# Ratcheting hand cutter for fibre duct

**Who and why**
- Crews laying fibre networks cut plastic duct in trenches and pits. Saws leave swarf in the duct, and long-handled cutters don't fit the space.
- We want a ratcheting hand cutter that one hand can work through the largest common duct.

**What it cuts**
- Round HDPE and PVC duct up to 64 mm outside diameter, including 63 mm metric duct and 2 inch pipe (60.3 mm).
- The toughest duct needs about 1,400 N at its centre.

**Use**
- Hand force at the middle of the grip: 250 N at most for the toughest duct. The tool must withstand a hard squeeze of 300 N.
- Grip span while cutting: 105 mm at most, measured there over both handles.
- A full-size cut in no more than 20 squeezes.
- The blade must hold its place between squeezes. It may open only by a deliberate act, never because the handle was let go. Opening may take the second hand.
- Carried shut in a tool bag, with the edge covered, and it must not fall open.
- The crew can change a blunt blade with ordinary hand tools.

**Size and mass**
- Shut, it fits a pouch of 280 × 120 × 45 mm.
- 650 g at most.

**Environment**
- Outdoors, in rain, mud and grit, −10 to 40 °C.
- Not for live cables; no electrical insulation needed.

**Business**
- 20,000 a year.
- Factory cost aim: €20 each, assembled.
- Processes and suppliers are open.

---

**How much lever fits in the pouch**

The duct needs 1,400 N and the hand gives 250 N, so I need a force ratio of at least 5.6. A hard squeeze is 300 N, so I size the parts for that.

The simplest ratchet hangs the handle on the blade's own pivot. With the duct's centre 42 mm from the pivot, a ratio of 5.6 puts the middle of the grip 235 mm below it. The jaw needs another 82 mm above, which makes 317 mm before the grip has even ended. The pouch allows 280 mm.

So the handle gets its own hinge, 51.5 mm from the blade pivot, and pushes the blade's toothed sector through a pawl. The hand works 103 mm from the hinge and the drive pin sits 16.7 mm from it. As a squeeze starts, the pawl pushes about 43 mm from the blade pivot, so the ratio is 103/16.7 × 43/42 = 6.3. It rises with the pawl's angle to an estimated 8.3, which I still have to test. At 300 N the duct then sees up to 300 × 8.3, about 2,500 N; the pawl carries slightly less, and I size it for the same.

The pin's lever has limits both ways. Above 18.8 mm the ratio at the start falls under 5.6. Below 12.4 mm, a 25 degree squeeze moves the pin less than one 5.4 mm tooth pitch. At 16.7 mm it moves 7.3 mm, which leaves 1.9 mm for play and for the pawl to drop in.

**Blade and jaw**

The blade swings back 106 degrees to clear the mouth. A tooth pitch of 6.6 degrees makes that 16 squeezes. The jaw is a cradle of 33 mm radius, and the open mouth measures 65.1 mm at its narrowest. When shut, the edge lies 1.1 mm beyond the cradle's deepest point, so the duct is cut right through and the edge is covered.

A blade beside a single jaw plate would push the duct sideways. I run it between two frame halves instead, so that a lip carries the duct on each side of the cut. The blade is 2.8 mm thick and turns between milled faces 3.0 mm apart, in a cast slot of 3.4 mm. It is O1 tool steel: blanked from strip, teeth milled, hardened to about 56 HRC, ground, and sprayed with PTFE lacquer against rust and drag.

**Frame and handle at €20**

Milling the frame from solid would take two aluminium blocks of about 260 × 110 × 20 mm, or 3.1 kg. At €4 a kilogram that is €12 before any cutting. Glass-filled nylon would be cheap, but I estimate 95 MPa at the moving handle's neck under 300 N, with a peak of 125, and moist nylon has no margin there.

I choose die-cast A380 for both housings and the moving handle. The bosses, spring posts and stops then come with the casting. In return it wants a flat parting, 2 degrees of draft outside, 3 inside the housings, and even walls; the head's side walls are 2.8 mm. Only the holes, threads and pivot faces are machined, and they are masked from the powder coat.

The cut and the pawl push the blade the same way, so the pivot carries nearly the sum of both, about 5 kN. An 8 mm steel sleeve nut takes it. Its shorter bearing, 6 mm in the front half, sees 2,500/(8 × 6) = 52 MPa. The nut is 0.2 mm longer than the stack, so its M5 screw cannot pinch the blade.

**Two pawls and one way to let go**

The drive pawl turns on the drive pin. The holding pawl shares the handle's hinge shaft, which saves an axle. Both are 1.9 mm C45 strip, folded to a U, hardened, with the nose ground to a half round that fits the gullets. The nose bears 2,500/(2.8 × 1.9) = 470 MPa.

A release button would add a part and another opening for grit. I use the handle's own travel. Its spring opens it 26 degrees for the next bite. Pulled further, to 48.5 degrees, the handle's back wall tips both pawls off the teeth.

Letting go must not do the same, so beyond 26 degrees a finger on the handle winds up a release spring of 2.2 mm wire. I estimate a peak pull of 8 N, 130 mm from the hinge. The spring should absorb 0.27 J before the holding pawl lets go, against 0.24 J in a handle that springs open. A tough duct can add far more: if the hand slips just before the holding pawl drops in, it pushes the blade back nearly a whole pitch of 6.6 degrees and gives the handle up to 1,400 × 0.042 × 0.115 = 6.8 J. So the handle needs a catch that stops it just past 26 degrees until a thumb lifts it; its strength has to be worked out, and it costs a part and perhaps an opening after all.

A tension spring then throws the blade open. Leading it round a pulley would cost a wheel and an axle. There is room for a straight run from an anchor in the rear housing to a stud in the blade, 80 mm hook to hook when shut and 47 mm when open.

**Stops and the bag**

The rear housing stops the handle at both ends, and the end of the blade's slot stops the open blade. If the cut ends pinch the blade and someone keeps pumping, the blade's stud seats in a boss in each half, 9 degrees on, before the edge can hit anything.

A moulded PA6-GF30 latch in the moving handle's tip hooks behind a post in the fixed handle. A curved spring washer keeps it where it is put.

**Grips and bought parts**

The grips are 2 mm PVC mouldings bonded into recesses. The fixed grip is split with the housings, so it need not come off for a blade change. The screws, washers, 6 × 36 dowel, grooved spring anchor, E-clip and spring pin are standard items.

**Putting it together**

1. Bond the grips to their castings.
2. From here on, grease the bare and blackened steel parts as they go in, but keep the threads dry. Fit the holding pawl, its spring and the hinge shaft to the handle, then the drive pawl, its spring, the pin and the clip, then the latch.
3. Rivet the stud into the blade and hang its spring on it.
4. Press the anchor into the rear housing, fit the handle spring and push in the sleeve nut.
5. Slide the handle's cheeks over the blade's teeth, lower both together, the blade onto the sleeve and the hinge shaft into its press fit, and hook up the blade spring with the blade open.
6. Screw the release spring into the front housing, close the halves and drive three M3 screws, one M2.5 and the M5.
7. Stick on the label and try feed, release and latch.

**Against the brief**

- Duct to 64 mm: met; 65.1 mm mouth, edge 1.1 mm past the cradle.
- 1,400 N from 250 N: to be tested; the lowest estimated ratio, 6.3, gives 1,575 N, of which friction may take 11% at most; that loss has to be worked out too.
- Hard squeeze of 300 N: to be tested; the tooth roots and the choil are the weak places, as below.
- Span: met; 95 mm of the 105 allowed, at mid-grip with the handle sprung open to 26 degrees.
- Squeezes: met, 16 against 20.
- Pouch: met; 254 × 108 × 40 mm in 280 × 120 × 45, the last over the hinge bosses.
- Mass: met, 539 g against 650.
- Holds between squeezes: as drawn, the blade falls back about 1 degree onto the holding pawl. That is only 0.8 mm at the teeth, so whether the pawl drops in on the toughest duct isn't shown; play and flexing have to be added up against it before release.
- Opens only on purpose: not met if a loaded handle slips from the hand. The margin of 0.27 over 0.24 J is thin, though friction helps, and the duct's push can use it up.
- Shut in the bag: edge covered, met, as it lies inside the jaw; the latch against squeezes and knocks in the bag is to be tested.
- Blade change: met; five screws, two sizes of cross-head driver and a 2 mm hex key, if the spare blade comes with its stud riveted in.
- Rain, grit and −10 to 40 °C: to be tested. Coatings protect most of it, but the hinge shaft and spring anchor are bare steel, and the pawls, sleeve nut and coil springs are only blackened, so all of these need grease at assembly, and there are no seals.
- €20 at 20,000 a year: not costed; it needs quotes at that volume. Die casting, strip-made blade and pawls, standard fasteners and the missing pulley all serve it.

Some weak spots stay open. At 300 N the tooth roots reach an estimated 1,500 MPa and the round choil at the end of the edge 1,000 MPa, so hardening must be well controlled and the fatigue life worked out; if it is short, both need larger radii. The handle's open stop is good for a pull of only about 150 N; it must be made stronger, and I have yet to ask the buyer what pull it should take. After the last tooth, another squeeze just lifts the blade and lets it fall back.

The model that follows doesn't have the thumb catch yet. Please hold the tool back from production until the catch is in and has kept the blade from opening when the handle is let go on the toughest duct, just before the holding pawl drops in.

design.py (build123d, millimetres) builds the pieces and their assembly, and ends with product, the parts list, where each made piece names the folder of its shop programs. Its other words: bodies: what moves as one, the first standing still; joins: how the copies of a body hold; joints: a tree, each at 0 in the pose drawn; stops: copies that meet at the end of a range; followers: pushed along until they touch; springs: their two ends; order: each copy with the way it comes from, and how far; show: about six seconds of the product at work; stands: false if it is held, hung or bolted down; bends: pressed aside as the other moves; yearly: how many are made in a year; spec: the ratings, loads, sizes and flows of such a product.

FILE: design.py
"""Ratcheting duct cutter for 64 mm duct, shut and latched.

The tool is laid out about the blade's pivot: y runs toward the jaw, z toward the labelled face.
Outlines are lists of corners (x, y, radius). Angles count anticlockwise, seen from that face.
"""
from functools import cache
from math import atan2, copysign, degrees, dist, radians, tan

from build123d import *


def polar(radius, angle, centre=(0, 0)):
    return tuple(Vector(*centre) + Vector(radius, 0).rotate(Axis.Z, angle))[:2]


def bearing(start, end):
    return degrees(atan2(end[1] - start[1], end[0] - start[0]))


def turned(at, angle, centre=(0, 0)):
    return polar(dist(centre, at), bearing(centre, at) + angle, centre)


# Axes and travel
PIVOT, HINGE, DRIVE_PIN, LATCH_PIN = (0, 0), (-47, -21), (-40.7, -36.5), (-14.7, -167.5)
HANDLE_SHUT, UNHOOK, HANDLE_STROKE, HANDLE_OPEN, STROKES = 1.3, 0.8, -25, -48.5, 16
BLADE_OPEN, BLADE_OVER, FALL_BACK, LATCH_OPEN = -106, 9, 1, -98.8  # after a squeeze the blade falls back on the holding pawl
PIVOT_D, HINGE_D, HINGE_LENGTH, DRIVE_PIN_D, LATCH_PIN_D = 8, 6, 36, 5, 3
RUNNING_PLAY, PRESS, REAM_STOCK, REAM_SHORT = 0.03, 0.02, 0.2, 0.5

# Housing halves; heights count from the parting plane
DRAFT, CORE_DRAFT, STEP_ANGLE, ROOT_R = 2, 3, 35, 0.8
FACE, PANEL, FLOOR, WALL, EDGE_R, PANEL_R = 15, 14, 12, 2.8, 0.9, 1.8
CRADLE, CRADLE_R, RIM, LOBE_SLOPE = (13.4, 39.8), 33, 4, 4.5
CRADLE_START, CRADLE_END = polar(CRADLE_R, LOBE_SLOPE - 90, CRADLE), polar(CRADLE_R, 100.5, CRADLE)
NECK_Y, GRIP_Y, TAIL_Y = -61, -67.5, -171.5
HEAD = [(*CRADLE_START, 0), (*polar(51, LOBE_SLOPE, CRADLE_START), 19), (31.5, -50.5, 100), (27.7, NECK_Y, 0),
        (3.2, NECK_Y, 0), (3, -54, 20), (-8.5, -33.5, 34), (-54, -28, 8), (-58, 7, 105), (-52, 42.5, 120),
        (-36.5, 86.5, 42), (4.6, 82, 2.5), (*CRADLE_END, 0)]
JAW_PANEL = [(-62, 9.8, 0), (0, 29, 0), (15, 90, 0), (-62, 90, 0)]
LOBE_PANEL = [(16, 12, 0), (20.3, -23.3, 1.5), (47, -34, 0), (60, 12, 0)]
TRIANGLE, TRIANGLE_R, TRIANGLE_TURN, TRIANGLE_RIB = (32, -9.3), 19.3, 6, 1.8
LABEL, LABEL_TURN, LABEL_SIZE, LABEL_POCKET, LABEL_T = (-6.6, -13.2), -16, (47.5, 10.4), 0.6, 0.2
HINGE_BOSS_R, HINGE_BOSS_TOP, SOCKET_TOP = 7.4, 20, 18.4
SCREWS, DARK_SCREW = [(-38.3, 59.3), (11.8, -53.1), (8.5, -130.2)], (-51.6, 1.8)
SCREW_SIZES = {3: SCREWS, 2.5: [DARK_SCREW]}
SCREW_RECESS_D, SCREW_SEAT, PIVOT_RECESS_D, PIVOT_SEAT = 7.4, 7.5, 11.5, 10.8
THREADS = {2.5: (0.45, 2.05, 2.9), 3: (0.5, 2.5, 3.4), 5: (0.8, 4.2, 5.5)}  # pitch, tap drill and clearance hole
SCREW_TAPPED, SCREW_DRILLED = 6.5, 7.5
PIVOT_BOSS_R, FRONT_BOSS_R, REAR_BOSS_R, POST_R, RIB = 6.5, 5, 4.4, 2, 1.6
PIVOT_ROOT_R = 3  # the pivot bosses carry the cut into the floors through a wide root
RIBS = [((-38, 59), (-17, 57)), ((-15, 81), (-7, 66)), (PIVOT, (51, -9)), (PIVOT, (41, -37)), (PIVOT, SCREWS[1])]
SPRING_RAIL, LATCH_POST = ((-42, 42), (-19, -32)), (5.5, -163)
NOSE, NOSE_ROOT, NOSE_FLANK = (-45.5, -4.5), (-36.7, -25.4), 7.8  # the handle's nose, and its flank's distance from the hinge
STOP_WAY = bearing(NOSE, NOSE_ROOT) + 90 + HANDLE_OPEN
NOSE_STOP = [(*polar(along, STOP_WAY + 90, polar(NOSE_FLANK + out, STOP_WAY, HINGE)), 0.8)  # the open nose lands flat on it
             for along, out in ((5.4, 0), (5.4, 4), (11.8, 4), (11.8, 0))]
NOSE_RIB = (-34.4, -17.5), (-21.8, -23.4)
SHUT_STOP = [(-14.9, -37.3, 0.8), (-9.7, -40.5, 0.8), (-6.4, -35, 0), (-11.6, -31.8, 0)]  # on the rear half; the handle's bump lands on it
BLADE_STOP, BLADE_STOP_R, STOP_RIB_END = (3.6, -21.7), 4.3, (21, -19)  # seats the blade's stud under a full squeeze
NECK_WEB = (7.2, -53.5)  # ties the screw boss at the neck to the wall
HINGE_BAY = [(-62, -12.3, 0), (-62, -36, 0), (-28, -36, 0), (-28, -26, 0), (-50, -12.3, 0)]
NECK_POCKET = [(6.1, -52, 2.5), (6.1, -69, 2.5), (21.6, -69, 2.5), (27.3, -52, 2.5)]
HANDLE_POCKET = [(5.9, -62, 2.5), (4.9, -169, 2.5), (13.8, -169, 2.5), (16.8, -145, 50), (16.8, -84, 30), (21.5, -62, 2.5)]
LATCH_BAY = [(0, -157, 0), (0, -174, 0), (14.5, -174, 0), (14.5, -157, 1)]
NECK_FLOOR, HANDLE_FLOOR, LATCH_SLOT = 9.5, 6.8, 5.2
SLOT, SLOT_END = 1.7, 117  # half the blade's slot, and the angle at which it ends in the jaw
THRUST_FACE = 1.5  # the pivot bosses are milled to this height and set the blade's side play

# Handles: x of the inner edge at neck and tail, and rows (y, x of the back, radius of the back)
HANDLE_HALF, GRIP_WALL, GRIP_SEAM, FLANK_DRAFT = 11.7, 2, 0.25, 1
FIXED = ((3.2, 2.4), ((GRIP_Y, 25.9, 4), (-80, 23, 6.5), (-93, 21.9, 7), (-106, 22.3, 7), (-119, 22.7, 7),
                      (-132, 22, 7), (-145, 20.5, 7), (-158, 18.6, 7), (TAIL_Y, 16.2, 7)))
MOVING = ((-7, -9.5), ((GRIP_Y, -38.6, 4.5), (-74, -34.6, 5.5), (-80.5, -29.6, 6.5), (-87, -24.8, 7), (-93.5, -23.2, 7),
                       (-101, -24, 7), (-112, -25.2, 7), (-126, -26, 7), (-141, -25.8, 7), (-156, -24.7, 7), (TAIL_Y, -22.9, 7)))
FIXED_WAVE = ((30, -69.3), (23.5, -71.4), (17, -75.3), (11.9, -87.3), (15.1, -102.3), (11.5, -117.3), (13.9, -128.6),
              (8.4, -149), (10.3, -156), (16.4, -160.8), (23, -163))
MOVING_WAVE = ((-44, -69.6), (-37, -70), (-29.4, -71), (-21.2, -74.4), (-12.5, -89), (-15.7, -102.8), (-12.7, -116.4),
               (-16.3, -131.8), (-13.1, -147), (-19.2, -159), (-25, -161.6), (-31, -163))

# Head of the moving handle
CHEEK, HINGE_CHEEK, SHOULDER_Y, BACK_CHAMFER, SLIDE_DRAFT = 14, 11.7, -57, 2, 1
BACK_TURN, BACK_OUT, BACK_IN = bearing(HINGE, DRIVE_PIN), 9.4, 6.2


def on_back(along, offset):
    """A point of the moving handle's back wall, which runs beside its two pins."""
    return polar(along, BACK_TURN, polar(offset, BACK_TURN - 90, HINGE))


CHEEK_OUTLINE = [(*on_back(-2.3, BACK_OUT), 12), (-42.5, SHOULDER_Y, 0), (-6.7, SHOULDER_Y, 0), (-7, -53, 12), (-10.4, -46, 8),
                 (-10, -37.2, 4.5), (-17.6, -39, 5), (-32.5, -35.3, 4), (-35.6, -30, 12), (*NOSE_ROOT, 10)]
REAR_NOSE = [(*NOSE, 2), (-50.5, -13, 6)]  # carries the handle spring
FRONT_FINGER = [(-42.6, -13, 12), (-37.7, 1, 2.6), (-42.9, 2.4, 2.6), (-50.5, -13, 20)]  # meets the release spring
HANDLE_BORES = [(HINGE, HINGE_D + RUNNING_PLAY), (DRIVE_PIN, DRIVE_PIN_D), (LATCH_PIN, LATCH_PIN_D)]
CHEEK_STEP = [(-60, -28.4, 0), (-30, -31.8, 0), (-30, 5, 0), (-60, 5, 0)]
CHANNEL = [  # plan, and half the width at an x: at the hinge, round the drive pawl, under the grip
    ([(-62, -21, 0), (*on_back(-1.8, BACK_IN), 0), (*on_back(9, BACK_IN), 0), (0, -35, 0), (0, 5, 0), (-62, 5, 0)], 6.3, -55),
    ([(*on_back(3.5, BACK_IN), 0), (*on_back(42, BACK_IN), 0), (0, -64.5, 0), (0, -23.5, 0)], 8.5, -49),
    ([(*on_back(38, BACK_IN), 0), (*on_back(47, BACK_IN), 10), (-18.6, -87, 15), (-21.2, -130, 200), (-18.6, -175, 0), (0, -175, 0), (0, -56, 0)], 6.9, -21)]

# Blade
BLADE_T, EDGE_ANGLE, BEVEL_ANGLE, BEVEL_LAND = 2.8, 12.5, 4, 0.15  # angles and land a side
TEETH, TOOTH_PITCH, LAST_TOOTH, TIP_R = 20, 6.6, -135, 47
TOOTH = [(43.7, 0, 1), (TIP_R, -0.9, 0.5), (TIP_R, 0.6, 0.5)]  # (radius, angle, rounding); the gullet fits the pawls' round noses
HORN = [(44.1, -3, 1), (45.3, -3.1, 0.2)]  # the last tooth has only the foot of a ramp behind it, so the holding pawl runs out there
EDGE = [(-20.7, 73), (-20.7, 30.1), (-7.6, 6)]
NOTCH, NOTCH_R = (17.7, 48.1), 3.5
BLADE_BACK = [(31.5, -3, 2), (16.7, 44.6, 1), (13.7, 46.9, NOTCH_R), (14.8, 50.6, 1), (6.6, 76.8, 3), (-7, 77, 40)]
BLADE_RELIEF = [(-5.7, 5.1, 2), (-8.5, -1.5, 10), (-8.5, -23.8, 25)]  # the edge ends at a round choil in unground steel

# The blade's stud, a shoulder rivet: its collar and its set head meet the stops, and its neck takes the spring
BLADE_STUD, STUD_D, STUD_HEAD_D, STUD_HEAD, STUD_COLLAR, STUD_END, STUD_NECK = polar(21, -107), 5, 8, 3, -4.9, -8.6, (4, 1.4)

# Pawls: folded channels, tip at the origin, web along -x, cheeks up along z; the middle of the tip is a half round
PAWL_T, PAWL_BEND_R, PAWL_PLAY, PAWL_NOSE, LEG_NOTCH = 1.9, 2.85, 0.2, 4.4, 2.3
DRIVE_PAWL = dict(inside=12.6, web=14, pin=(-22.9, 12), pin_d=DRIVE_PIN_D,
                  cheek=[(-2.2, 7, 3), (-24.2, 22.9, 1.5), (-29.5, 7.2, 4.5), (-15.5, 3.6, 1)])
HOLDING_PAWL = dict(inside=8.2, web=10, pin=(-15.2, 6.9), pin_d=HINGE_D,
                    cheek=[(-4.1, 8.4, 1), (-13.5, 12.7, 8), (-22, 13.6, 1), (-23.4, 10.8, 0.8), (-20.4, 9, 0.8), (-20.4, 1.8, 4.5), (-11.5, 1.8, 1)])
DRIVE_PAWL_TURN, HOLDING_PAWL_TURN = 16, -8.8  # as they lie on the teeth
DRIVE_PAWL_FREE, HOLDING_PAWL_FREE = 35, 36.9  # their turn in the handle until the tails meet its back wall

# Torsion springs, from the first leg on: its heading, degrees of coil, legs, a bent toe (angle, length),
# and the degrees by which they are wound up to fit
DRIVE_SPRING = dict(wire=0.8, radius=3.1, pitch=0.9, heading=98.6, coil=-1588.2, legs=(12, 16.1), toe=(65.6, 4), free=65)
HOLDING_SPRING = dict(wire=0.8, radius=3.6, pitch=0.9, heading=100, coil=-1265.4, legs=(11, 9.1), toe=(76.6, 2), free=62)
# The handle spring's knee rides on the rear nose and opens the handle by 26 degrees; just beyond, its leg lands on a post
HANDLE_SPRING = dict(wire=1.8, radius=4.8, pitch=-1.85, heading=89, coil=-931, legs=(13, 18.5), toe=(-50, 2.5), free=31)
# The release spring waits on a post until the front finger meets it at 26 degrees; the pawls lift only against it
RELEASE_SPRING = dict(wire=2.2, radius=7.5, pitch=2.25, heading=-93, coil=813, legs=(42, 7.5), toe=(-125, 17.5), free=12)
KNEE = 2  # radius of a toe's bend, in wire diameters
DRIVE_SPRING_Z, HOLDING_SPRING_Z, HANDLE_SPRING_Z, RELEASE_SPRING_Z = -4, -3.2, -5.9, 5.7
HANDLE_BOSS, HANDLE_BOSS_TOP, HANDLE_POST = (-41, 12), 4.9, (-35.5, -2)
RELEASE_BOSS, RELEASE_BOSS_TOP, RELEASE_POST = (-38.5, 11), 4.5, (-32, 0.2)
SPRING_BOSS_R, FLUTE_R, FLUTE_OUT, FLUTES = 3.1, 1.7, 4.3, (170, 265)  # the release spring's coil bears on two flutes of its boss
POST_TOP, WASHER_T, SPRING_TAPPED, SPRING_DRILLED = 7.5, 0.8, 5.5, 6.5
# The blade spring runs straight beside a rib instead of round a pulley
BLADE_SPRING, SPRING_HOOK = dict(wire=0.7, outer=7, active_coils=30, free_length=36.5), 7.5
ANCHOR, ANCHOR_SIZE, ANCHOR_NECK = (-37, 49), (4, 8), (2.4, 1.4)  # DIN 1469 pin in a plain 4 H11 hole
ANCHOR_BOSS_R, ANCHOR_BOSS_TOP, ANCHOR_FLOOR = 3.6, 7.6, 12.4
BLADE_SPRING_Z, SPRING_WAY = -6.5, bearing(ANCHOR, BLADE_STUD)
SPRING_ENDS = [polar(side * (neck[0] / 2 + BLADE_SPRING["wire"]), SPRING_WAY, at) for side, neck, at in ((-1, ANCHOR_NECK, ANCHOR), (1, STUD_NECK, BLADE_STUD))]

# Pivot sleeve nut, drive pin and latch
SLEEVE_SEAT, SLEEVE_END, SLEEVE_AF, SLEEVE_HEAD, SLEEVE_TAPPED, SLEEVE_DRILLED = -11.6, 8, 10, 3.2, 10.5, 12.5
SLEEVE_FLOAT = 0.2  # its head stands off the pocket's floor, so the pivot screw cannot pinch the blade
PIN_HEAD_D, PIN_HEAD, PIN_RIM, PIN_END, PIN_CHAMFER = 7, 2, 0.5, -16.9, 0.6
CLIP_BORE, CLIP_D, CLIP_T, CLIP_GROOVE, CLIP_Z = 4, 9, 0.7, 0.75, -15.1  # groove for a DIN 6799 clip
LATCH_HALF, HOOK_HALF, LATCH_WALL, LATCH_Z = 6.8, 4.3, 1.8, -0.12
LATCH_BORE, WASHER_RECESS = 3.6, 0.4  # the bore clears an ISO 8752 pin at its free size of 3.5
LATCH_WASHER = (7, 3.7, 0.7)  # a curved spring washer that brakes the latch, drawn as a ring of its fitted height
LATCH_THUMB = [(-3.6, -3.2, 3), (13, -3.7, 1), (13, 3.3, 1), (10, 4.8, 8), (4.5, 5.6, 5), (-3.6, 2.6, 3)]
LATCH_POCKET = [(3.6, -1.6, 0.8), (11.2, -1.8, 0.8), (11.2, 2.1, 0.8), (9.3, 3, 5), (3.6, 3.6, 0.8)]
LATCH_HOOK = [(12, -3.5, 0), (19.5, -3.5, 4), (24.7, 1.2, 3), (24.7, 4.5, 8), (23, 8.6, 1), (21.4, 8.6, 0.5), (20.2, 7.2, 0.3), (20.4, 4.5, 0),
              (16, 1.7, 0), (12, 3.2, 0)]


def lean(height, angle=DRAFT):
    return height * tan(radians(angle))


def outline(corners):
    """A face from corners (x, y, radius)."""
    with BuildSketch(mode=Mode.PRIVATE) as sketch:
        with BuildLine():
            FilletPolyline([c[:2] for c in corners], radius=[c[2] for c in corners], close=True)
        make_face()
    return sketch.face()


def top_edges(builder, z):
    return builder.edges().filter_by(lambda e: abs(e.bounding_box().min.Z - z) + e.bounding_box().size.Z < 1e-3)


def drafted(face, height, angle=DRAFT, rounding=0):
    """A face of the XY plane raised to a height, its walls leaning in and its top edges rounded."""
    with BuildPart(mode=Mode.PRIVATE) as prism:
        extrude(face, height, dir=(0, 0, 1))
        draft(prism.faces().sort_by(Axis.Z)[1:-1], Plane.XY, angle)
        if rounding:
            fillet(top_edges(prism, height), rounding)
    return prism.part


def tapped_hole(diameter, tapped, drilled):
    """A blind tapped hole along +z, with the drill's point."""
    drill = THREADS[diameter][1]
    with BuildPart(mode=Mode.PRIVATE) as hole:
        with BuildSketch(Plane.XZ):
            Polygon((0, 0), (diameter / 2, 0), (diameter / 2, tapped), (drill / 2, tapped), (drill / 2, drilled), (0, drilled + 0.3 * drill))
        revolve(axis=Axis.Z)
    return hole.part


def recess(centre, diameter, seat):
    """A cored counterbore in the outer face."""
    with BuildPart(mode=Mode.PRIVATE) as pin:
        with Locations((*centre, seat)):
            Cone(diameter / 2 - lean(FACE - seat, CORE_DRAFT), diameter / 2, FACE - seat, align=(Align.CENTER, Align.CENTER, Align.MIN))
        fillet(top_edges(pin, seat), 0.5)
    return pin.part


def flank(half, top, floor, rounding=ROOT_R):
    """One side of a boss or rib: drafted, with a radius where it meets the floor."""
    root, z = half + lean(floor - top, CORE_DRAFT), floor + 0.05
    foot = root + rounding + 0.2
    return [(half, top, 0), (root, z, rounding), (foot, z, 0), (foot, z + 1, 0)]


def boss(centre, radius, top=0, floor=FLOOR, rounding=ROOT_R):
    section = outline([(0, top, 0), *flank(radius, top, floor, rounding), (0, floor + 1, 0)])
    return Pos(centre) * Solid.revolve(Plane.XZ * section, 360, Axis.Z)


def rib(start, end):
    side = flank(RIB / 2, 0, FLOOR)
    section = outline([*side, *((-x, z, r) for x, z, r in reversed(side))])
    return Pos(start) * Rot(Z=bearing(start, end)) * Solid.extrude(Plane.YZ * section, (dist(start, end), 0, 0))


@cache
def handle_bar(handle, inset=0):
    """The front half of a handle from the neck to the tail; with an inset, the bed of its grip."""
    (neck_x, tail_x), rows = handle
    sections = []
    for y, back, radius in rows:
        inner = neck_x + (tail_x - neck_x) * (y - GRIP_Y) / (TAIL_Y - GRIP_Y)
        way, half = 1 if back > inner else -1, HANDLE_HALF - inset
        back, inner, foot = back - way * inset, inner - way * inset, -inset / 2
        corners = [(inner, foot, 0), (back - way * lean(foot), foot, 0),
                   (back - way * lean(half), half - lean(abs(back - inner), FLANK_DRAFT), radius - inset), (inner + way * lean(half), half, EDGE_R)]
        sections.append(Pos(0, y) * Rot(X=90 - DRAFT) * outline(corners))
    return Solid.make_loft([s.outer_wire() for s in sections])


@cache
def grip_zone(wave):
    """All that lies behind a grip's wavy edge, in the front half; its ends are drafted."""
    middle, height, wires = (wave[0][1] + wave[-1][1]) / 2, 30, []
    far = wave[0][0] * 2.5
    for z in (0, height):
        points = [(x, middle + (y - middle) * (1 + lean(z) / (wave[0][1] - middle)), z) for x, y in wave]
        with BuildLine(mode=Mode.PRIVATE) as line:
            Spline(points)
            Polyline(points[-1], (far, points[-1][1] - 5, z), (far, points[0][1] + 5, z), points[0])
        wires.append(line.wire())
    return Solid.make_loft(wires, ruled=True)


def with_handle(head, handle, wave):
    """A head, the ramp down to its handle, and that handle with the recess for its grip."""
    bar = handle_bar(handle)
    ends = head.faces().sort_by(Axis.Y)[0], bar.faces().sort_by(Axis.Y)[-1]
    with BuildPart(mode=Mode.PRIVATE) as body:
        add([head, Solid.make_loft([f.outer_wire() for f in ends], ruled=True), bar])
        fillet(body.faces().sort_by(Axis.Y)[0].edges().sort_by(Axis.Z)[1:], ROOT_R)
        add(grip_zone(wave) - handle_bar(handle, GRIP_WALL), mode=Mode.SUBTRACT)
    return body.part


@cache
def head_plan():
    with BuildSketch(mode=Mode.PRIVATE) as plan:
        with BuildLine():
            FilletPolyline([c[:2] for c in HEAD], radius=[c[2] for c in HEAD[1:-1]])
            ThreePointArc(CRADLE_END, polar(CRADLE_R, 180, CRADLE), CRADLE_START)
        make_face()
        fillet(plan.vertices().sort_by_distance((*CRADLE_END, 0))[0], 1.6)
    return plan.face()


@cache
def housing_blank():
    """The solid outer shape that both halves share."""
    with BuildPart(mode=Mode.PRIVATE) as head:
        add(drafted(head_plan(), FACE))
        fillet(top_edges(head, FACE).sort_by(Axis.Y)[1:], EDGE_R)
        with BuildSketch(mode=Mode.PRIVATE) as panels:
            add(outline(JAW_PANEL))
            with Locations(CRADLE):
                Circle(CRADLE_R + RIM, mode=Mode.SUBTRACT)
            fillet(panels.vertices().sort_by_distance((-20, 23, 0))[0], 2.5)
            add(outline(LOBE_PANEL))
        add([Pos(Z=PANEL) * drafted(panel, FACE - PANEL + 0.2, -STEP_ANGLE) for panel in panels.faces()], mode=Mode.SUBTRACT)
        on_rim = lambda edge: head_plan().outer_wire().distance_to(edge @ 0.5 - (0, 0, PANEL)) < lean(FACE)
        fillet(top_edges(head, PANEL).filter_by(on_rim), PANEL_R)
        with BuildSketch(Plane.XY.offset(PANEL - 1)), Locations(HINGE):
            Circle(HINGE_BOSS_R)
        extrude(amount=HINGE_BOSS_TOP - PANEL + 1, taper=DRAFT)
        fillet(top_edges(head, HINGE_BOSS_TOP), 1.5)
    return with_handle(head.part, FIXED, FIXED_WAVE)

@cache
def housing_outside(front):
    """What the cover die forms of a half, drawn toward +z."""
    with BuildPart(mode=Mode.PRIVATE) as shell:
        add(housing_blank())
        if front:
            with BuildSketch(Plane.XY.offset(PANEL)) as triangle:
                with Locations(TRIANGLE):
                    RegularPolygon(TRIANGLE_R, 3, rotation=TRIANGLE_TURN)
                fillet(triangle.vertices(), 3.5)
                offset(amount=-TRIANGLE_RIB, mode=Mode.SUBTRACT)
            extrude(amount=0.7)
            chamfer(top_edges(shell, PANEL + 0.7), 0.4)
            with BuildSketch(Plane.XY.offset(FACE)), Locations(LABEL):
                SlotOverall(LABEL_SIZE[0] + 1.8, LABEL_SIZE[1] + 1.8, rotation=LABEL_TURN)
            extrude(amount=-LABEL_POCKET, taper=STEP_ANGLE, mode=Mode.SUBTRACT)
            add([recess(at, SCREW_RECESS_D, SCREW_SEAT) for at in (*SCREWS, DARK_SCREW)], mode=Mode.SUBTRACT)
            add(recess(PIVOT, PIVOT_RECESS_D, PIVOT_SEAT), mode=Mode.SUBTRACT)
        else:
            add(drafted(outline(SHUT_STOP), CHEEK - EDGE_R, rounding=0.5))
            with BuildSketch(Plane.XY.offset(-SLEEVE_SEAT - SLEEVE_FLOAT)):  # pocket for the sleeve nut's head
                RegularPolygon(SLEEVE_AF / 2 + 0.15, 6, major_radius=False)
            extrude(amount=SLEEVE_HEAD + 1, taper=-CORE_DRAFT, mode=Mode.SUBTRACT)
    return shell.part

def wall_openings():
    """Where the handle and the latch swing through a half's wall."""
    return [drafted(outline(HINGE_BAY), FLOOR, CORE_DRAFT), drafted(outline(LATCH_BAY), LATCH_SLOT, CORE_DRAFT)]


@cache
def housing_inside(front):
    """The hollow that the ejector die forms in a half, drawn toward +z."""
    with BuildPart(mode=Mode.PRIVATE) as room:
        head_pocket = Face(head_plan().outer_wire().offset_2d(-WALL - 2).offset_2d(2))
        for plan, floor in ((head_pocket, FLOOR), (outline(NECK_POCKET), NECK_FLOOR), (outline(HANDLE_POCKET), HANDLE_FLOOR)):
            add(drafted(plan, floor, CORE_DRAFT, 1.2))
        add(wall_openings())
        radius = FRONT_BOSS_R if front else REAR_BOSS_R
        mouth = STUD_HEAD_D / 2 + lean(BLADE_T / 2 + STUD_HEAD, 1)
        seat = Solid.make_cone(mouth, mouth - lean(FLOOR, 1), FLOOR, Plane((*turned(BLADE_STUD, BLADE_OVER), 0)))
        standing = [boss(BLADE_STOP, BLADE_STOP_R) - seat, rib(BLADE_STOP, STOP_RIB_END), boss(LATCH_POST, POST_R, floor=HANDLE_FLOOR),
                    *(boss(at, radius) for at in (*SCREWS, DARK_SCREW)), boss(NECK_WEB, 3), *(rib(*ends) for ends in RIBS)]
        if front:
            standing += [boss(RELEASE_BOSS, SPRING_BOSS_R, RELEASE_BOSS_TOP), boss(RELEASE_POST, POST_R, POST_TOP),
                         *(boss(polar(FLUTE_OUT, angle, RELEASE_BOSS), FLUTE_R, RELEASE_BOSS_TOP) for angle in FLUTES)]
        else:
            standing += [boss(HANDLE_BOSS, SPRING_BOSS_R, HANDLE_BOSS_TOP), boss(HANDLE_POST, POST_R, POST_TOP),
                         drafted(outline(NOSE_STOP), FACE, -DRAFT), rib(*NOSE_RIB),
                         rib(*SPRING_RAIL), boss(SPRING_RAIL[0], POST_R), boss(ANCHOR, ANCHOR_BOSS_R, ANCHOR_BOSS_TOP)]
        for feature in standing:
            add(feature, mode=Mode.SUBTRACT)
        with BuildSketch():  # the blade's slot; the notch in its back lands on the slot's round end
            stop = polar(dist(PIVOT, NOTCH), bearing(PIVOT, NOTCH) + BLADE_OPEN)
            Polygon(PIVOT, stop, (90, -30), polar(78, 70), polar(78, 86), polar(78, 102), polar(78, SLOT_END), polar(TIP_R, 130))
            with Locations(stop):
                Circle(NOTCH_R, mode=Mode.SUBTRACT)
            Circle(TIP_R + 0.6)
        extrude(amount=SLOT)
        add(boss(PIVOT, PIVOT_BOSS_R, THRUST_FACE, rounding=PIVOT_ROOT_R), mode=Mode.SUBTRACT)
    return room.part


def bore(centre, diameter, bottom, top):
    return Solid.make_cylinder(diameter / 2, top - bottom, Plane((*centre, bottom)))


def socket(centre, diameter, top):
    """A blind reamed hole; the reamer stops short of the flat drill's floor."""
    return [bore(centre, diameter, 0, top - REAM_SHORT), bore(centre, round(diameter) - REAM_STOCK, 0, top)]


def make_front_housing():
    with BuildPart() as housing:
        add(housing_outside(True))
        add(housing_inside(True), mode=Mode.SUBTRACT)
        add([bore(at, THREADS[size][2], 0, FACE) for size, centres in SCREW_SIZES.items() for at in centres], mode=Mode.SUBTRACT)
        add([*socket(PIVOT, PIVOT_D, SLEEVE_END), bore(PIVOT, THREADS[5][2], 0, FACE)], mode=Mode.SUBTRACT)
        add(socket(HINGE, HINGE_D + RUNNING_PLAY, SOCKET_TOP), mode=Mode.SUBTRACT)
        with Locations((*RELEASE_BOSS, RELEASE_BOSS_TOP)):
            add(tapped_hole(3, SPRING_TAPPED, SPRING_DRILLED), mode=Mode.SUBTRACT)
    return housing.part


def make_rear_housing():  # its outer face repeats the front's panels
    with BuildPart() as housing:
        add(housing_outside(False))
        add(housing_inside(False), mode=Mode.SUBTRACT)
        add([bore(PIVOT, PIVOT_D, 0, FACE), bore(ANCHOR, ANCHOR_SIZE[0], 0, ANCHOR_FLOOR)], mode=Mode.SUBTRACT)
        add(socket(HINGE, HINGE_D - PRESS, HINGE_LENGTH / 2), mode=Mode.SUBTRACT)
        for size, centres in SCREW_SIZES.items():
            with Locations(*centres):
                add(tapped_hole(size, SCREW_TAPPED, SCREW_DRILLED), mode=Mode.SUBTRACT)
        with Locations((*HANDLE_BOSS, HANDLE_BOSS_TOP)):
            add(tapped_hole(3, SPRING_TAPPED, SPRING_DRILLED), mode=Mode.SUBTRACT)
        mirror(about=Plane.XY, mode=Mode.REPLACE)
    return housing.part


@cache
def handle_outside(front):
    """A half of the moving handle, still solid, drawn toward +z."""
    with BuildPart(mode=Mode.PRIVATE) as head:
        add(drafted(outline(CHEEK_OUTLINE + (FRONT_FINGER if front else REAR_NOSE)), CHEEK))
        extrude(Pos(Z=HINGE_CHEEK) * outline(CHEEK_STEP), CHEEK, dir=(0, 0, 1), mode=Mode.SUBTRACT)
        fillet(top_edges(head, CHEEK).filter_by(lambda e: e.center().X > -36.5 and e.center().Y > SHOULDER_Y + 1), EDGE_R)
        chamfer(top_edges(head, CHEEK).sort_by_distance((*on_back(20, BACK_OUT), CHEEK))[0], BACK_CHAMFER)
    return with_handle(head.part, MOVING, MOVING_WAVE)


@cache
def handle_channel():
    """The front half of the channel that the slide forms."""
    zones = []
    for corners, half, x in CHANNEL:
        with BuildPart(mode=Mode.PRIVATE) as zone:
            extrude(outline(corners), CHEEK, dir=(0, 0, 1))
            split(bisect_by=Plane((x, 0, half), z_dir=(-lean(1, SLIDE_DRAFT), 0, 1)), keep=Keep.BOTTOM)
            fillet(zone.faces().sort_by(Axis.Z)[-1].edges(), ROOT_R)
        zones.append(zone.part)
    return zones[0] + zones[1:]


def make_moving_handle():
    with BuildPart() as handle:
        add([handle_outside(True), handle_outside(False).mirror(Plane.XY)])
        add([handle_channel(), handle_channel().mirror(Plane.XY)], mode=Mode.SUBTRACT)
        add([bore(centre, diameter, -FACE, FACE) for centre, diameter in HANDLE_BORES], mode=Mode.SUBTRACT)
    return handle.part


def grip(handle, wave):
    """The front half of a grip, which is bonded all over into its recess."""
    with BuildPart() as shell:
        add(handle_bar(handle))
        add(grip_zone(wave), mode=Mode.INTERSECT)
        add(handle_bar(handle, GRIP_WALL), mode=Mode.SUBTRACT)
    return shell.part


def make_front_grip():
    return grip(FIXED, FIXED_WAVE).split(Plane.XY.offset(GRIP_SEAM))


def make_rear_grip():  # the fixed grip parts with the housing, so it stays on for a change of blade
    return make_front_grip().mirror(Plane.XY)


def make_moving_grip():
    half = grip(MOVING, MOVING_WAVE)
    return half + half.mirror(Plane.XY)


def blade_corners(last=HORN + TOOTH, tooth=TOOTH):
    """The blade's outline, from the horn on; the sector runs on a full pitch behind the first tooth."""
    rows = [last, *[tooth] * (TEETH - 1), TOOTH[:1]]
    teeth = [(*polar(radius, LAST_TOOTH + k * TOOTH_PITCH + turn), rounding) for k, row in enumerate(rows) for radius, turn, rounding in row]
    return [*teeth, *BLADE_BACK, *((*at, 0) for at in EDGE), *BLADE_RELIEF]


def make_blade():
    with BuildPart() as blade:
        extrude(outline(blade_corners()), BLADE_T / 2, both=True)
        for start, end in zip([polar(10, 90, EDGE[0]), EDGE[1]], EDGE[1:]):
            with BuildSketch(Plane((*start, 0), x_dir=polar(1, bearing(start, end) + 90), z_dir=polar(1, bearing(start, end) + 180))) as bevel:
                knee = BEVEL_LAND / (lean(1, EDGE_ANGLE) - lean(1, BEVEL_ANGLE))
                Polygon((0, 0), (knee, lean(knee, EDGE_ANGLE)), (25, BEVEL_LAND + lean(25, BEVEL_ANGLE)), (0, BLADE_T))
                mirror(about=Plane.XZ)
            extrude(amount=dist(start, end), dir=polar(1, bearing(start, end)), mode=Mode.SUBTRACT)
        Hole(PIVOT_D / 2)
        with Locations(BLADE_STUD):
            Hole(STUD_D / 2)
    return blade.part


def stud_outline(shank):
    """Half the stud's section; shank: its corners from the collar to the front end."""
    return [(0, STUD_END), (STUD_D / 2, STUD_END), (STUD_D / 2, STUD_COLLAR), (STUD_HEAD_D / 2, STUD_COLLAR), (STUD_HEAD_D / 2, -BLADE_T / 2), *shank]


def stud(shank):
    with BuildPart() as rivet:
        with BuildSketch(Plane.XZ):
            Polygon(stud_outline(shank))
            with Locations((STUD_D / 2, BLADE_SPRING_Z)):
                Rectangle(STUD_D - STUD_NECK[0], STUD_NECK[1], mode=Mode.SUBTRACT)
        revolve(axis=Axis.Z)
    return rivet.part


def make_spring_stud():
    face, top = BLADE_T / 2, BLADE_T / 2 + STUD_HEAD
    return stud([(STUD_D / 2, -face), (STUD_D / 2, face), (STUD_HEAD_D / 2, face), (STUD_HEAD_D / 2, top), (0, top)])


def cheek_corners(web, cheek, **_):
    """A pawl's cheek, from where its bend ends."""
    return [(-web, PAWL_BEND_R, 0), (0, PAWL_BEND_R, 0), *cheek]


def pawl(inside, web, pin, pin_d, cheek):
    half = inside / 2
    with BuildPart() as part:
        with BuildSketch(Plane.YZ.offset(-web)):
            with Locations((0, half)):
                RectangleRounded(inside + 2 * PAWL_T, inside + 2 * PAWL_T, PAWL_BEND_R + PAWL_T)
                RectangleRounded(inside, inside, PAWL_BEND_R, mode=Mode.SUBTRACT)
            split(bisect_by=Plane.ZX.offset(PAWL_BEND_R), keep=Keep.BOTTOM)
        extrude(amount=web)
        with BuildSketch(), Locations((-web, 0)):  # the spring's leg hooks through this notch
            SlotOverall(2 * LEG_NOTCH, LEG_NOTCH)
        extrude(amount=-PAWL_T, mode=Mode.SUBTRACT)
        with BuildSketch(Plane.XZ):
            with Locations((-PAWL_T / 2, -PAWL_T / 2)):
                Rectangle(PAWL_T, 2 * PAWL_T, align=(Align.MIN, Align.CENTER))
                Circle(PAWL_T / 2, mode=Mode.SUBTRACT)
        extrude(amount=PAWL_NOSE / 2, both=True, mode=Mode.SUBTRACT)
        with BuildSketch(Plane.XZ.offset(half), Plane.XZ.offset(-half - PAWL_T)):
            add(outline(cheek_corners(web, cheek)))
            with Locations(pin):
                Circle((pin_d + PAWL_PLAY) / 2, mode=Mode.SUBTRACT)
        extrude(amount=PAWL_T)
    return part.part


def make_drive_pawl():
    return pawl(**DRIVE_PAWL)


def make_holding_pawl():
    return pawl(**HOLDING_PAWL)


def spring_path(wire, radius, pitch, heading, coil, legs, toe, free):
    """The first leg, the coil and the second leg; both legs run away from the coil."""
    out, rise = heading + coil, abs(pitch)
    helix = Edge.make_helix(rise, rise * abs(coil) / 360, radius, lefthand=coil * pitch < 0)
    helix = Rot(Z=heading - copysign(90, coil)) * Rot(X=180 * (pitch < 0)) * helix
    with BuildLine(mode=Mode.PRIVATE) as second:
        leg, side = Line(helix @ 1, helix @ 1 + polar(legs[1], out)), copysign(90, toe[0])
        knee = TangentArc(leg @ 1, leg @ 1 + polar(KNEE * wire, out + side) + polar(KNEE * wire, out - side + toe[0]), tangent=leg % 1)
        Line(knee @ 1, knee @ 1 + knee % 1 * toe[1])
    return Edge.make_line(helix @ 0, helix @ 0 - polar(legs[0], heading)), helix, second.wire()


def torsion_spring(sizes):
    first, helix, second = spring_path(**sizes)
    with BuildPart() as spring:
        with BuildSketch(Plane(helix @ 0, z_dir=helix % 0)):
            Circle(sizes["wire"] / 2)
        sweep(path=helix, is_frenet=True)
        for end, leg in zip(spring.faces().filter_by(GeomType.PLANE).sort_by_distance(helix @ 0), (first, second)):
            sweep(end, leg)
    return spring.part


def make_drive_spring():
    return torsion_spring(DRIVE_SPRING)


def make_holding_spring():
    return torsion_spring(HOLDING_SPRING)


def make_handle_spring():
    return torsion_spring(HANDLE_SPRING)


def make_release_spring():
    return torsion_spring(RELEASE_SPRING)


def make_blade_spring():
    radius, wire, length = BLADE_SPRING["outer"] / 2, BLADE_SPRING["wire"], dist(*SPRING_ENDS)
    with BuildPart() as spring:
        with BuildSketch(Plane.XY.offset(SPRING_HOOK)):
            Circle(radius)
            Circle(radius - wire, mode=Mode.SUBTRACT)
        extrude(amount=length - 2 * SPRING_HOOK)
        with BuildSketch(Plane.XZ), Locations((0, length / 2)):  # its hooks, drawn as closed loops
            SlotOverall(length, 2 * radius - 0.1, rotation=90)
            SlotOverall(length - 2 * wire, 2 * (radius - wire) + 0.1, rotation=90, mode=Mode.SUBTRACT)
        extrude(amount=wire / 2, both=True)
    return spring.part


def make_sleeve_nut():
    with BuildPart() as nut:
        with BuildSketch(Plane.XY.offset(SLEEVE_SEAT)):
            Circle((PIVOT_D - RUNNING_PLAY) / 2)
        extrude(amount=SLEEVE_END - SLEEVE_SEAT)
        chamfer(top_edges(nut, SLEEVE_END), PIN_CHAMFER)
        with BuildSketch(Plane.XY.offset(SLEEVE_SEAT)):
            RegularPolygon(SLEEVE_AF / 2, 6, major_radius=False)
        extrude(amount=-SLEEVE_HEAD)
        with Locations(Location((0, 0, SLEEVE_END), (180, 0, 0))):
            add(tapped_hole(5, SLEEVE_TAPPED, SLEEVE_DRILLED), mode=Mode.SUBTRACT)
    return nut.part


def make_drive_pin():
    shank = (DRIVE_PIN_D - RUNNING_PLAY) / 2
    with BuildPart() as pin:
        with BuildSketch(Plane.XZ):
            with BuildLine():
                Polyline((0, CHEEK + PIN_HEAD), (0, PIN_END), (shank - PIN_CHAMFER, PIN_END), (shank, PIN_END + PIN_CHAMFER),
                         (shank, CHEEK), (PIN_HEAD_D / 2, CHEEK), (PIN_HEAD_D / 2, CHEEK + PIN_RIM))
                TangentArc((0, CHEEK + PIN_HEAD), (PIN_HEAD_D / 2, CHEEK + PIN_RIM), tangent=(1, 0))
            make_face()
            with Locations((CLIP_BORE / 2, CLIP_Z)):
                Rectangle(1, CLIP_GROOVE, align=Align.MIN, mode=Mode.SUBTRACT)
        revolve(axis=Axis.Z)
    return pin.part

def latch_core():
    """The pocket that keeps the latch's wall even; it opens to the rear."""
    return Pos(Z=-LATCH_HALF) * drafted(outline(LATCH_POCKET), 2 * LATCH_HALF - LATCH_WALL, 1)


def make_latch():
    with BuildPart() as latch:
        add(drafted(outline(LATCH_THUMB), LATCH_HALF, 1, 0.5))
        with BuildSketch(mode=Mode.PRIVATE) as hook:
            add(outline(LATCH_HOOK))
            seated, squeezed = (Vector(turned(LATCH_POST, -angle, HINGE)) - Vector(LATCH_PIN) for angle in (0, HANDLE_SHUT))
            SlotCenterPoint((seated + squeezed) / 2, seated, 2 * (POST_R + 0.2), mode=Mode.SUBTRACT)
        add(drafted(hook.face(), HOOK_HALF, 1))
        mirror(about=Plane.XY)
        add(latch_core(), mode=Mode.SUBTRACT)
        with Locations((0, 0, LATCH_HALF)):
            CounterBoreHole(LATCH_BORE / 2, LATCH_WASHER[0] / 2 + 0.1, WASHER_RECESS)
    return latch.part


def make_label():
    with BuildPart() as label:
        with BuildSketch():
            SlotOverall(*LABEL_SIZE)
        extrude(amount=LABEL_T)
    return label.part

def pan_screw(diameter, length, head_d, head_h):
    """ISO 7045, with its cross recess."""
    with BuildPart() as screw:
        with BuildSketch(Plane.XZ):
            with BuildLine():
                Polyline((0, head_h), (0, -length), (0.38 * diameter, -length), (diameter / 2, 0.12 * diameter - length),
                         (diameter / 2, 0), (head_d / 2, 0), (head_d / 2, 0.45 * head_h))
                TangentArc((0, head_h), (head_d / 2, 0.45 * head_h), tangent=(1, 0))
            make_face()
        revolve(axis=Axis.Z)
        for plane in (Plane.XZ, Plane.YZ):
            with BuildSketch(plane):
                Polygon((-0.3 * head_d, head_h), (-0.08 * head_d, 0.25 * head_h), (0.08 * head_d, 0.25 * head_h), (0.3 * head_d, head_h))
            extrude(amount=0.07 * head_d, both=True, mode=Mode.SUBTRACT)
    return screw.part


def socket_screw(diameter, length, head_d, head_h, key, rounding):
    """ISO 4762, or with its head rounded right down, ISO 7380."""
    with BuildPart() as screw:
        with BuildSketch(Plane.XZ):
            add(outline([(0, head_h, 0), (0, -length, 0), (0.38 * diameter, -length, 0), (diameter / 2, 0.12 * diameter - length, 0),
                         (diameter / 2, 0, 0), (head_d / 2, 0, 0), (head_d / 2, head_h, rounding)]))
        revolve(axis=Axis.Z)
        with BuildSketch(Plane.XY.offset(head_h)):
            RegularPolygon(key / 2, 6, major_radius=False)
        extrude(amount=-0.55 * head_h, mode=Mode.SUBTRACT)
    return screw.part


def dowel(diameter, length):
    """ISO 8734, with a lead of 15 degrees at each end."""
    radius, lead = diameter / 2, diameter / 5
    end = radius - lean(lead, 15)
    with BuildPart() as pin:
        with BuildSketch(Plane.XZ):
            Polygon((0, 0), (end, 0), (radius, lead), (radius, length - lead), (end, length), (0, length))
        revolve(axis=Axis.Z)
    return pin.part


def necked_pin(diameter, length, neck, width):
    """DIN 1469, form C: a round groove near the free end takes the spring's hook."""
    with BuildPart() as pin:
        add(dowel(diameter, length))
        with BuildSketch(Plane.XZ), Locations((diameter / 2, 1.5 * width)):
            SlotOverall(diameter - neck, width)
        revolve(axis=Axis.Z, mode=Mode.SUBTRACT)
    return pin.part


def ring(outer, inner, height, gap=0):
    """A washer; with a gap toward +x, a spring pin or clip."""
    with BuildPart() as part:
        with BuildSketch():
            Circle(outer / 2)
            Circle(inner / 2, mode=Mode.SUBTRACT)
            if gap:
                Rectangle(outer, gap, align=(Align.MIN, Align.CENTER), mode=Mode.SUBTRACT)
        extrude(amount=height)
    return part.part


UPRIGHT = Pos(0, 0, -TAIL_Y) * Rot(X=90)


def place(centre=PIVOT, z=0, turn=0):
    return UPRIGHT * Pos(*centre, z) * Rot(Z=turn)


def point(centre, z=0):
    return list(place(centre, z).position)


def pawl_place(centre, turn, sizes):
    return place(centre, 0, turn) * Rot(X=-90) * Pos(-sizes["pin"][0], 0, -sizes["pin"][1])


def leg_tip(sizes, centre, z, end):
    return list((place(centre, z) * Pos(spring_path(**sizes)[2 * end] @ 1)).position)


if __name__ == "__main__":
    housing_screw, spring_screw = pan_screw(3, 12, 5.6, 2.4), socket_screw(3, 5, 5.7, 1.65, 2, 1.3)
    assembly = Compound(children=[
        place() * make_rear_housing(),  # Rear housing-1
        place() * make_front_housing(),  # Front housing-1
        place() * make_rear_grip(),  # Fixed grip, rear-1
        place() * make_front_grip(),  # Fixed grip, front-1
        place(LABEL, FACE - LABEL_POCKET, LABEL_TURN) * make_label(),  # Label-1
        *[place(at, SCREW_SEAT, 30) * housing_screw for at in SCREWS],  # Housing screw
        place(DARK_SCREW, SCREW_SEAT) * socket_screw(2.5, 12, 4.5, 2.5, 2, 0.25),  # Dark screw-1
        place() * make_sleeve_nut(),  # Pivot sleeve nut-1
        place(PIVOT, PIVOT_SEAT, 15) * pan_screw(5, 12, 9.5, 3.7),  # Pivot screw, thread lock-1
        place() * make_blade(),  # Blade-1
        place(BLADE_STUD) * make_spring_stud(),  # Spring stud-1
        place(ANCHOR, ANCHOR_SIZE[1] - ANCHOR_FLOOR) * Rot(X=180) * necked_pin(*ANCHOR_SIZE, *ANCHOR_NECK),  # Spring anchor-1
        place(SPRING_ENDS[0], BLADE_SPRING_Z, SPRING_WAY) * Rot(Y=90) * Rot(Z=90) * make_blade_spring(),  # Blade spring-1
        place() * make_moving_handle(),  # Moving handle-1
        place() * make_moving_grip(),  # Moving grip-1
        place(HINGE, -HINGE_LENGTH / 2) * dowel(HINGE_D, HINGE_LENGTH),  # Hinge shaft-1
        pawl_place(HINGE, HOLDING_PAWL_TURN, HOLDING_PAWL) * make_holding_pawl(),  # Holding pawl-1
        place(HINGE, HOLDING_SPRING_Z) * make_holding_spring(),  # Holding pawl spring-1
        pawl_place(DRIVE_PIN, DRIVE_PAWL_TURN, DRIVE_PAWL) * make_drive_pawl(),  # Drive pawl-1
        place(DRIVE_PIN, DRIVE_SPRING_Z) * make_drive_spring(),  # Drive pawl spring-1
        place(DRIVE_PIN) * make_drive_pin(),  # Drive pin-1
        place(DRIVE_PIN, CLIP_Z, 90) * ring(CLIP_D, CLIP_BORE, CLIP_T, 3.3),  # Clip-1
        place(HANDLE_BOSS, HANDLE_SPRING_Z) * make_handle_spring(),  # Handle spring-1
        place(HANDLE_BOSS, -HANDLE_BOSS_TOP) * ring(9, 3.2, WASHER_T),  # Spring washer-1
        place(HANDLE_BOSS, WASHER_T - HANDLE_BOSS_TOP) * spring_screw,  # Spring screw, thread lock-1
        place(RELEASE_BOSS, RELEASE_SPRING_Z) * make_release_spring(),  # Release spring-1
        place(RELEASE_BOSS, RELEASE_BOSS_TOP - WASHER_T) * ring(15, 3.2, WASHER_T),  # Wide washer-1
        place(RELEASE_BOSS, RELEASE_BOSS_TOP - WASHER_T) * Rot(X=180) * spring_screw,  # Spring screw, thread lock-2
        place(LATCH_PIN, LATCH_Z) * make_latch(),  # Latch-1
        place(LATCH_PIN, LATCH_Z + LATCH_HALF - WASHER_RECESS) * ring(*LATCH_WASHER),  # Latch washer-1
        place(LATCH_PIN, -11) * ring(LATCH_PIN_D, 1.8, 22, 0.3),  # Latch pin-1
    ])

ACROSS = [0, -1, 0]
FRONT, REAR, LEFT, RIGHT = ACROSS, [0, 1, 0], [-1, 0, 0], [1, 0, 0]
GREY, BLACK = "#8f948e paint", "black plastic"


def made(folder, material, finish, **more):
    return dict(folder=folder, material=material, finish=finish, **more)


def hinge(name, on, moves, centre, travel, **more):
    return dict(name=name, type="hinge", on=on, moves=moves, at=point(centre), axis=ACROSS, range=travel, **more)


def put(copies, way, travel):
    return {"put": copies, "from": way, "travel": travel}


def torsion(copy, sizes, centre, z, first, second):
    return {"copy": copy, "from": [first, leg_tip(sizes, centre, z, 0)], "to": [second, leg_tip(sizes, centre, z, 1)]}


product = {
    "name": "Ratcheting duct cutter",
    "yearly": 20000,
    "stands": False,
    "pieces": {
        "Rear housing": made("rear_housing", "aluminium A380", GREY),
        "Front housing": made("front_housing", "aluminium A380", GREY),
        "Moving handle": made("moving_handle", "aluminium A380", GREY),
        "Fixed grip, rear": made("rear_grip", "PVC", BLACK),
        "Fixed grip, front": made("front_grip", "PVC", BLACK),
        "Moving grip": made("moving_grip", "PVC", BLACK),
        "Blade": made("blade", "tool steel O1", "#26272b paint"),  # under black PTFE lacquer
        "Spring stud": made("spring_stud", "cold-heading steel C10C", "zinc steel", set=True),
        "Drive pawl": made("drive_pawl", "steel C45", "blackened steel"),
        "Holding pawl": made("holding_pawl", "steel C45", "blackened steel"),
        "Drive pin": made("drive_pin", "case-hardening steel 16MnCr5", "nickel"),
        "Pivot sleeve nut": made("sleeve_nut", "alloy steel 42CrMo4", "blackened steel"),
        "Drive pawl spring": made("drive_spring", "spring steel", "blackened steel"),
        "Holding pawl spring": made("holding_spring", "spring steel", "blackened steel"),
        "Handle spring": made("handle_spring", "spring steel", "blackened steel"),
        "Release spring": made("release_spring", "spring steel", "blackened steel", flexible=True),
        "Blade spring": made("blade_spring", "spring steel", "blackened steel"),
        "Latch": made("latch", "PA6-GF30", BLACK),
        "Label": made("label", "PVC", "#f5d800 plastic"),
        "Housing screw": {"bought": "ISO7045 M3x12"},
        "Dark screw": {"bought": "ISO4762 M2.5x12", "finish": "blackened steel"},
        "Pivot screw, thread lock": {"bought": "ISO7045 M5x12"},
        "Spring screw, thread lock": {"bought": "ISO7380 M3x5"},
        "Spring washer": {"bought": "ISO7093 large washer for M3", "material": "steel", "finish": "zinc steel"},
        "Wide washer": {"bought": "penny washer 3.2 x 15 x 0.8", "material": "steel", "finish": "zinc steel"},
        "Hinge shaft": {"bought": "ISO8734 A hardened dowel pin 6x36", "material": "bearing steel 100Cr6", "finish": "steel"},
        "Spring anchor": {"bought": "DIN1469 C grooved pin with neck 4x8", "material": "steel", "finish": "steel"},
        "Latch washer": {"bought": "curved spring washer 3.7 x 7 x 0.2, free height 1.0, 18 N at 0.7", "material": "stainless spring steel 301", "finish": "steel"},
        "Clip": {"bought": "DIN6799 4"},
        "Latch pin": {"bought": "ISO8752 spring pin 3x22", "material": "spring steel", "finish": "blackened steel"}},
    "bodies": {
        "frame": ["Rear housing-1"],
        "handle": ["Moving handle-1", "Moving grip-1", "Drive pin-1", "Clip-1", "Latch pin-1", "Latch washer-1", "Drive pawl spring-1", "Holding pawl spring-1"],
        "blade": ["Blade-1", "Spring stud-1"],
        "drive pawl": ["Drive pawl-1"],
        "holding pawl": ["Holding pawl-1"],
        "latch": ["Latch-1"]},
    "joins": [["Fixed grip, rear-1", "Rear housing-1", "glue"], ["Fixed grip, front-1", "Front housing-1", "glue"],
              ["Moving grip-1", "Moving handle-1", "glue"], ["Label-1", "Front housing-1", "glue"],
              ["Spring stud-1", "Blade-1", "stake"], ["Hinge shaft-1", "Rear housing-1", "press"],
              ["Spring anchor-1", "Rear housing-1", "press"],  # it grips by three raised ridges, drawn plain
              ["Latch pin-1", "Moving handle-1", "press"]],  # it springs to 3.3 or more, drawn at its fitted size
    "joints": [
        hinge("handle", "frame", "handle", HINGE, [HANDLE_OPEN, HANDLE_SHUT], after={"latch": LATCH_OPEN}),
        hinge("blade", "frame", "blade", PIVOT, [BLADE_OPEN, BLADE_OVER], after={"latch": LATCH_OPEN, "handle": HANDLE_OPEN}, holds_by=["Holding pawl-1", "Blade-1"]),
        # The pawls' lower ends are their lift over a tooth with the handle shut, not a stop
        hinge("drive pawl", "handle", "drive pawl", DRIVE_PIN, [-8, DRIVE_PAWL_FREE]),
        hinge("holding pawl", "handle", "holding pawl", HINGE, [-8, HOLDING_PAWL_FREE]),
        hinge("latch", "handle", "latch", LATCH_PIN, [LATCH_OPEN, 0], after={"handle": UNHOOK}, holds_by=["Latch washer-1", "Latch-1"])],
    "stops": [{"joint": "handle", "at": HANDLE_SHUT, "between": ["Moving handle-1", "Rear housing-1"]},
              {"joint": "handle", "at": HANDLE_OPEN, "between": ["Moving handle-1", "Rear housing-1"]},
              {"joint": "blade", "at": BLADE_OPEN, "between": ["Blade-1", "Rear housing-1"]},
              {"joint": "blade", "at": BLADE_OVER, "between": ["Spring stud-1", "Front housing-1"]},
              {"joint": "drive pawl", "at": DRIVE_PAWL_FREE, "between": ["Drive pawl-1", "Moving handle-1"]},
              {"joint": "holding pawl", "at": HOLDING_PAWL_FREE, "between": ["Holding pawl-1", "Moving handle-1"]},
              {"joint": "latch", "at": 0, "between": ["Latch-1", "Rear housing-1"]},
              {"joint": "latch", "at": LATCH_OPEN, "between": ["Latch-1", "Moving handle-1"]}],
    "followers": [{"joint": "drive pawl", "between": ["Drive pawl-1", "Blade-1"], "toward": 1},
                  {"joint": "holding pawl", "between": ["Holding pawl-1", "Blade-1"], "toward": 1}],  # behind the last tooth it rests on the nose's stop
    "springs": [torsion("Drive pawl spring-1", DRIVE_SPRING, DRIVE_PIN, DRIVE_SPRING_Z, "handle", "drive pawl"),
                torsion("Holding pawl spring-1", HOLDING_SPRING, HINGE, HOLDING_SPRING_Z, "handle", "holding pawl"),
                # Its knee slides on the nose, unwinds 20 degrees and leaves it at 30 degrees of handle; it is not fast to the handle
                torsion("Handle spring-1", HANDLE_SPRING, HANDLE_BOSS, HANDLE_SPRING_Z, "frame", "handle"),
                {"copy": "Blade spring-1", "from": ["frame", point(SPRING_ENDS[0], BLADE_SPRING_Z)], "to": ["blade", point(SPRING_ENDS[1], BLADE_SPRING_Z)]}],
    "bends": [["Release spring-1", "Moving handle-1"]],
    "order": [
        {"group": "holding pawl", "steps": [{"put": ["Holding pawl-1"]}, put(["Holding pawl spring-1"], LEFT, 30)]},
        {"group": "drive pawl", "steps": [{"put": ["Drive pawl-1"]}, put(["Drive pawl spring-1"], [-1, 0, -1], 35)]},
        {"group": "latch", "steps": [{"put": ["Latch-1"]}, put(["Latch washer-1"], FRONT, 5)]},
        {"group": "handle", "steps": [
            {"put": ["Moving handle-1"]}, put(["Moving grip-1"], LEFT, 35), put(["@holding pawl"], RIGHT, 60), put(["Hinge shaft-1"], FRONT, 40),
            put(["@drive pawl"], RIGHT, 60), put(["Drive pin-1"], FRONT, 36), put(["Clip-1"], [0, 0, -1], 12),
            put(["@latch"], RIGHT, 20), put(["Latch pin-1"], FRONT, 25)]},
        {"group": "ratchet", "steps": [{"put": ["Blade-1"]}, put(["Spring stud-1"], REAR, 15), put(["Blade spring-1"], REAR, 15),
                                       put(["@handle"], [-1, 0, -0.3], 60)]},
        {"group": "front", "steps": [
            {"put": ["Front housing-1"]}, put(["Fixed grip, front-1"], FRONT, 15),
            put(["Release spring-1"], REAR, 15), put(["Wide washer-1"], REAR, 10), put(["Spring screw, thread lock-2"], REAR, 12)]},
        # Springs go in at their fitted shape; by hand they are wound up, or hooked on the anchor with the blade open
        {"put": ["Rear housing-1"]}, put(["Fixed grip, rear-1"], REAR, 15), put(["Spring anchor-1"], FRONT, 15),
        put(["Handle spring-1"], FRONT, 15), put(["Spring washer-1"], FRONT, 10), put(["Spring screw, thread lock-1"], FRONT, 12),
        put(["Pivot sleeve nut-1"], REAR, 25), put(["@ratchet"], FRONT, 30), put(["@front"], FRONT, 30),
        put(["Housing screw-1", "Housing screw-2", "Housing screw-3", "Dark screw-1", "Pivot screw, thread lock-1"], FRONT, 25),
        put(["Label-1"], FRONT, 5)],
    "show": [{"move": {"handle": UNHOOK}, "seconds": 0.1}, {"move": {"latch": LATCH_OPEN}, "seconds": 0.4}, {"move": {"handle": HANDLE_OPEN}, "seconds": 0.6}, {"move": {"blade": BLADE_OPEN}, "seconds": 0.4},
             *(move for left in reversed(range(STROKES)) for move in (
                 {"move": {"handle": HANDLE_STROKE, "blade": max(BLADE_OPEN, -(left + 1) * TOOTH_PITCH - FALL_BACK)}, "seconds": 0.12},
                 {"move": {"handle": 0, "blade": -left * TOOTH_PITCH}, "seconds": 0.16})),
             {"move": {"handle": UNHOOK}, "seconds": 0.1}, {"move": {"latch": 0}, "seconds": 0.4}, {"move": {"handle": 0}, "seconds": 0.1}],
    "spec": {"size": [108, 40, 254], "grams": 539, "loads": [{"joint": "handle", "newtons": 300}]}}
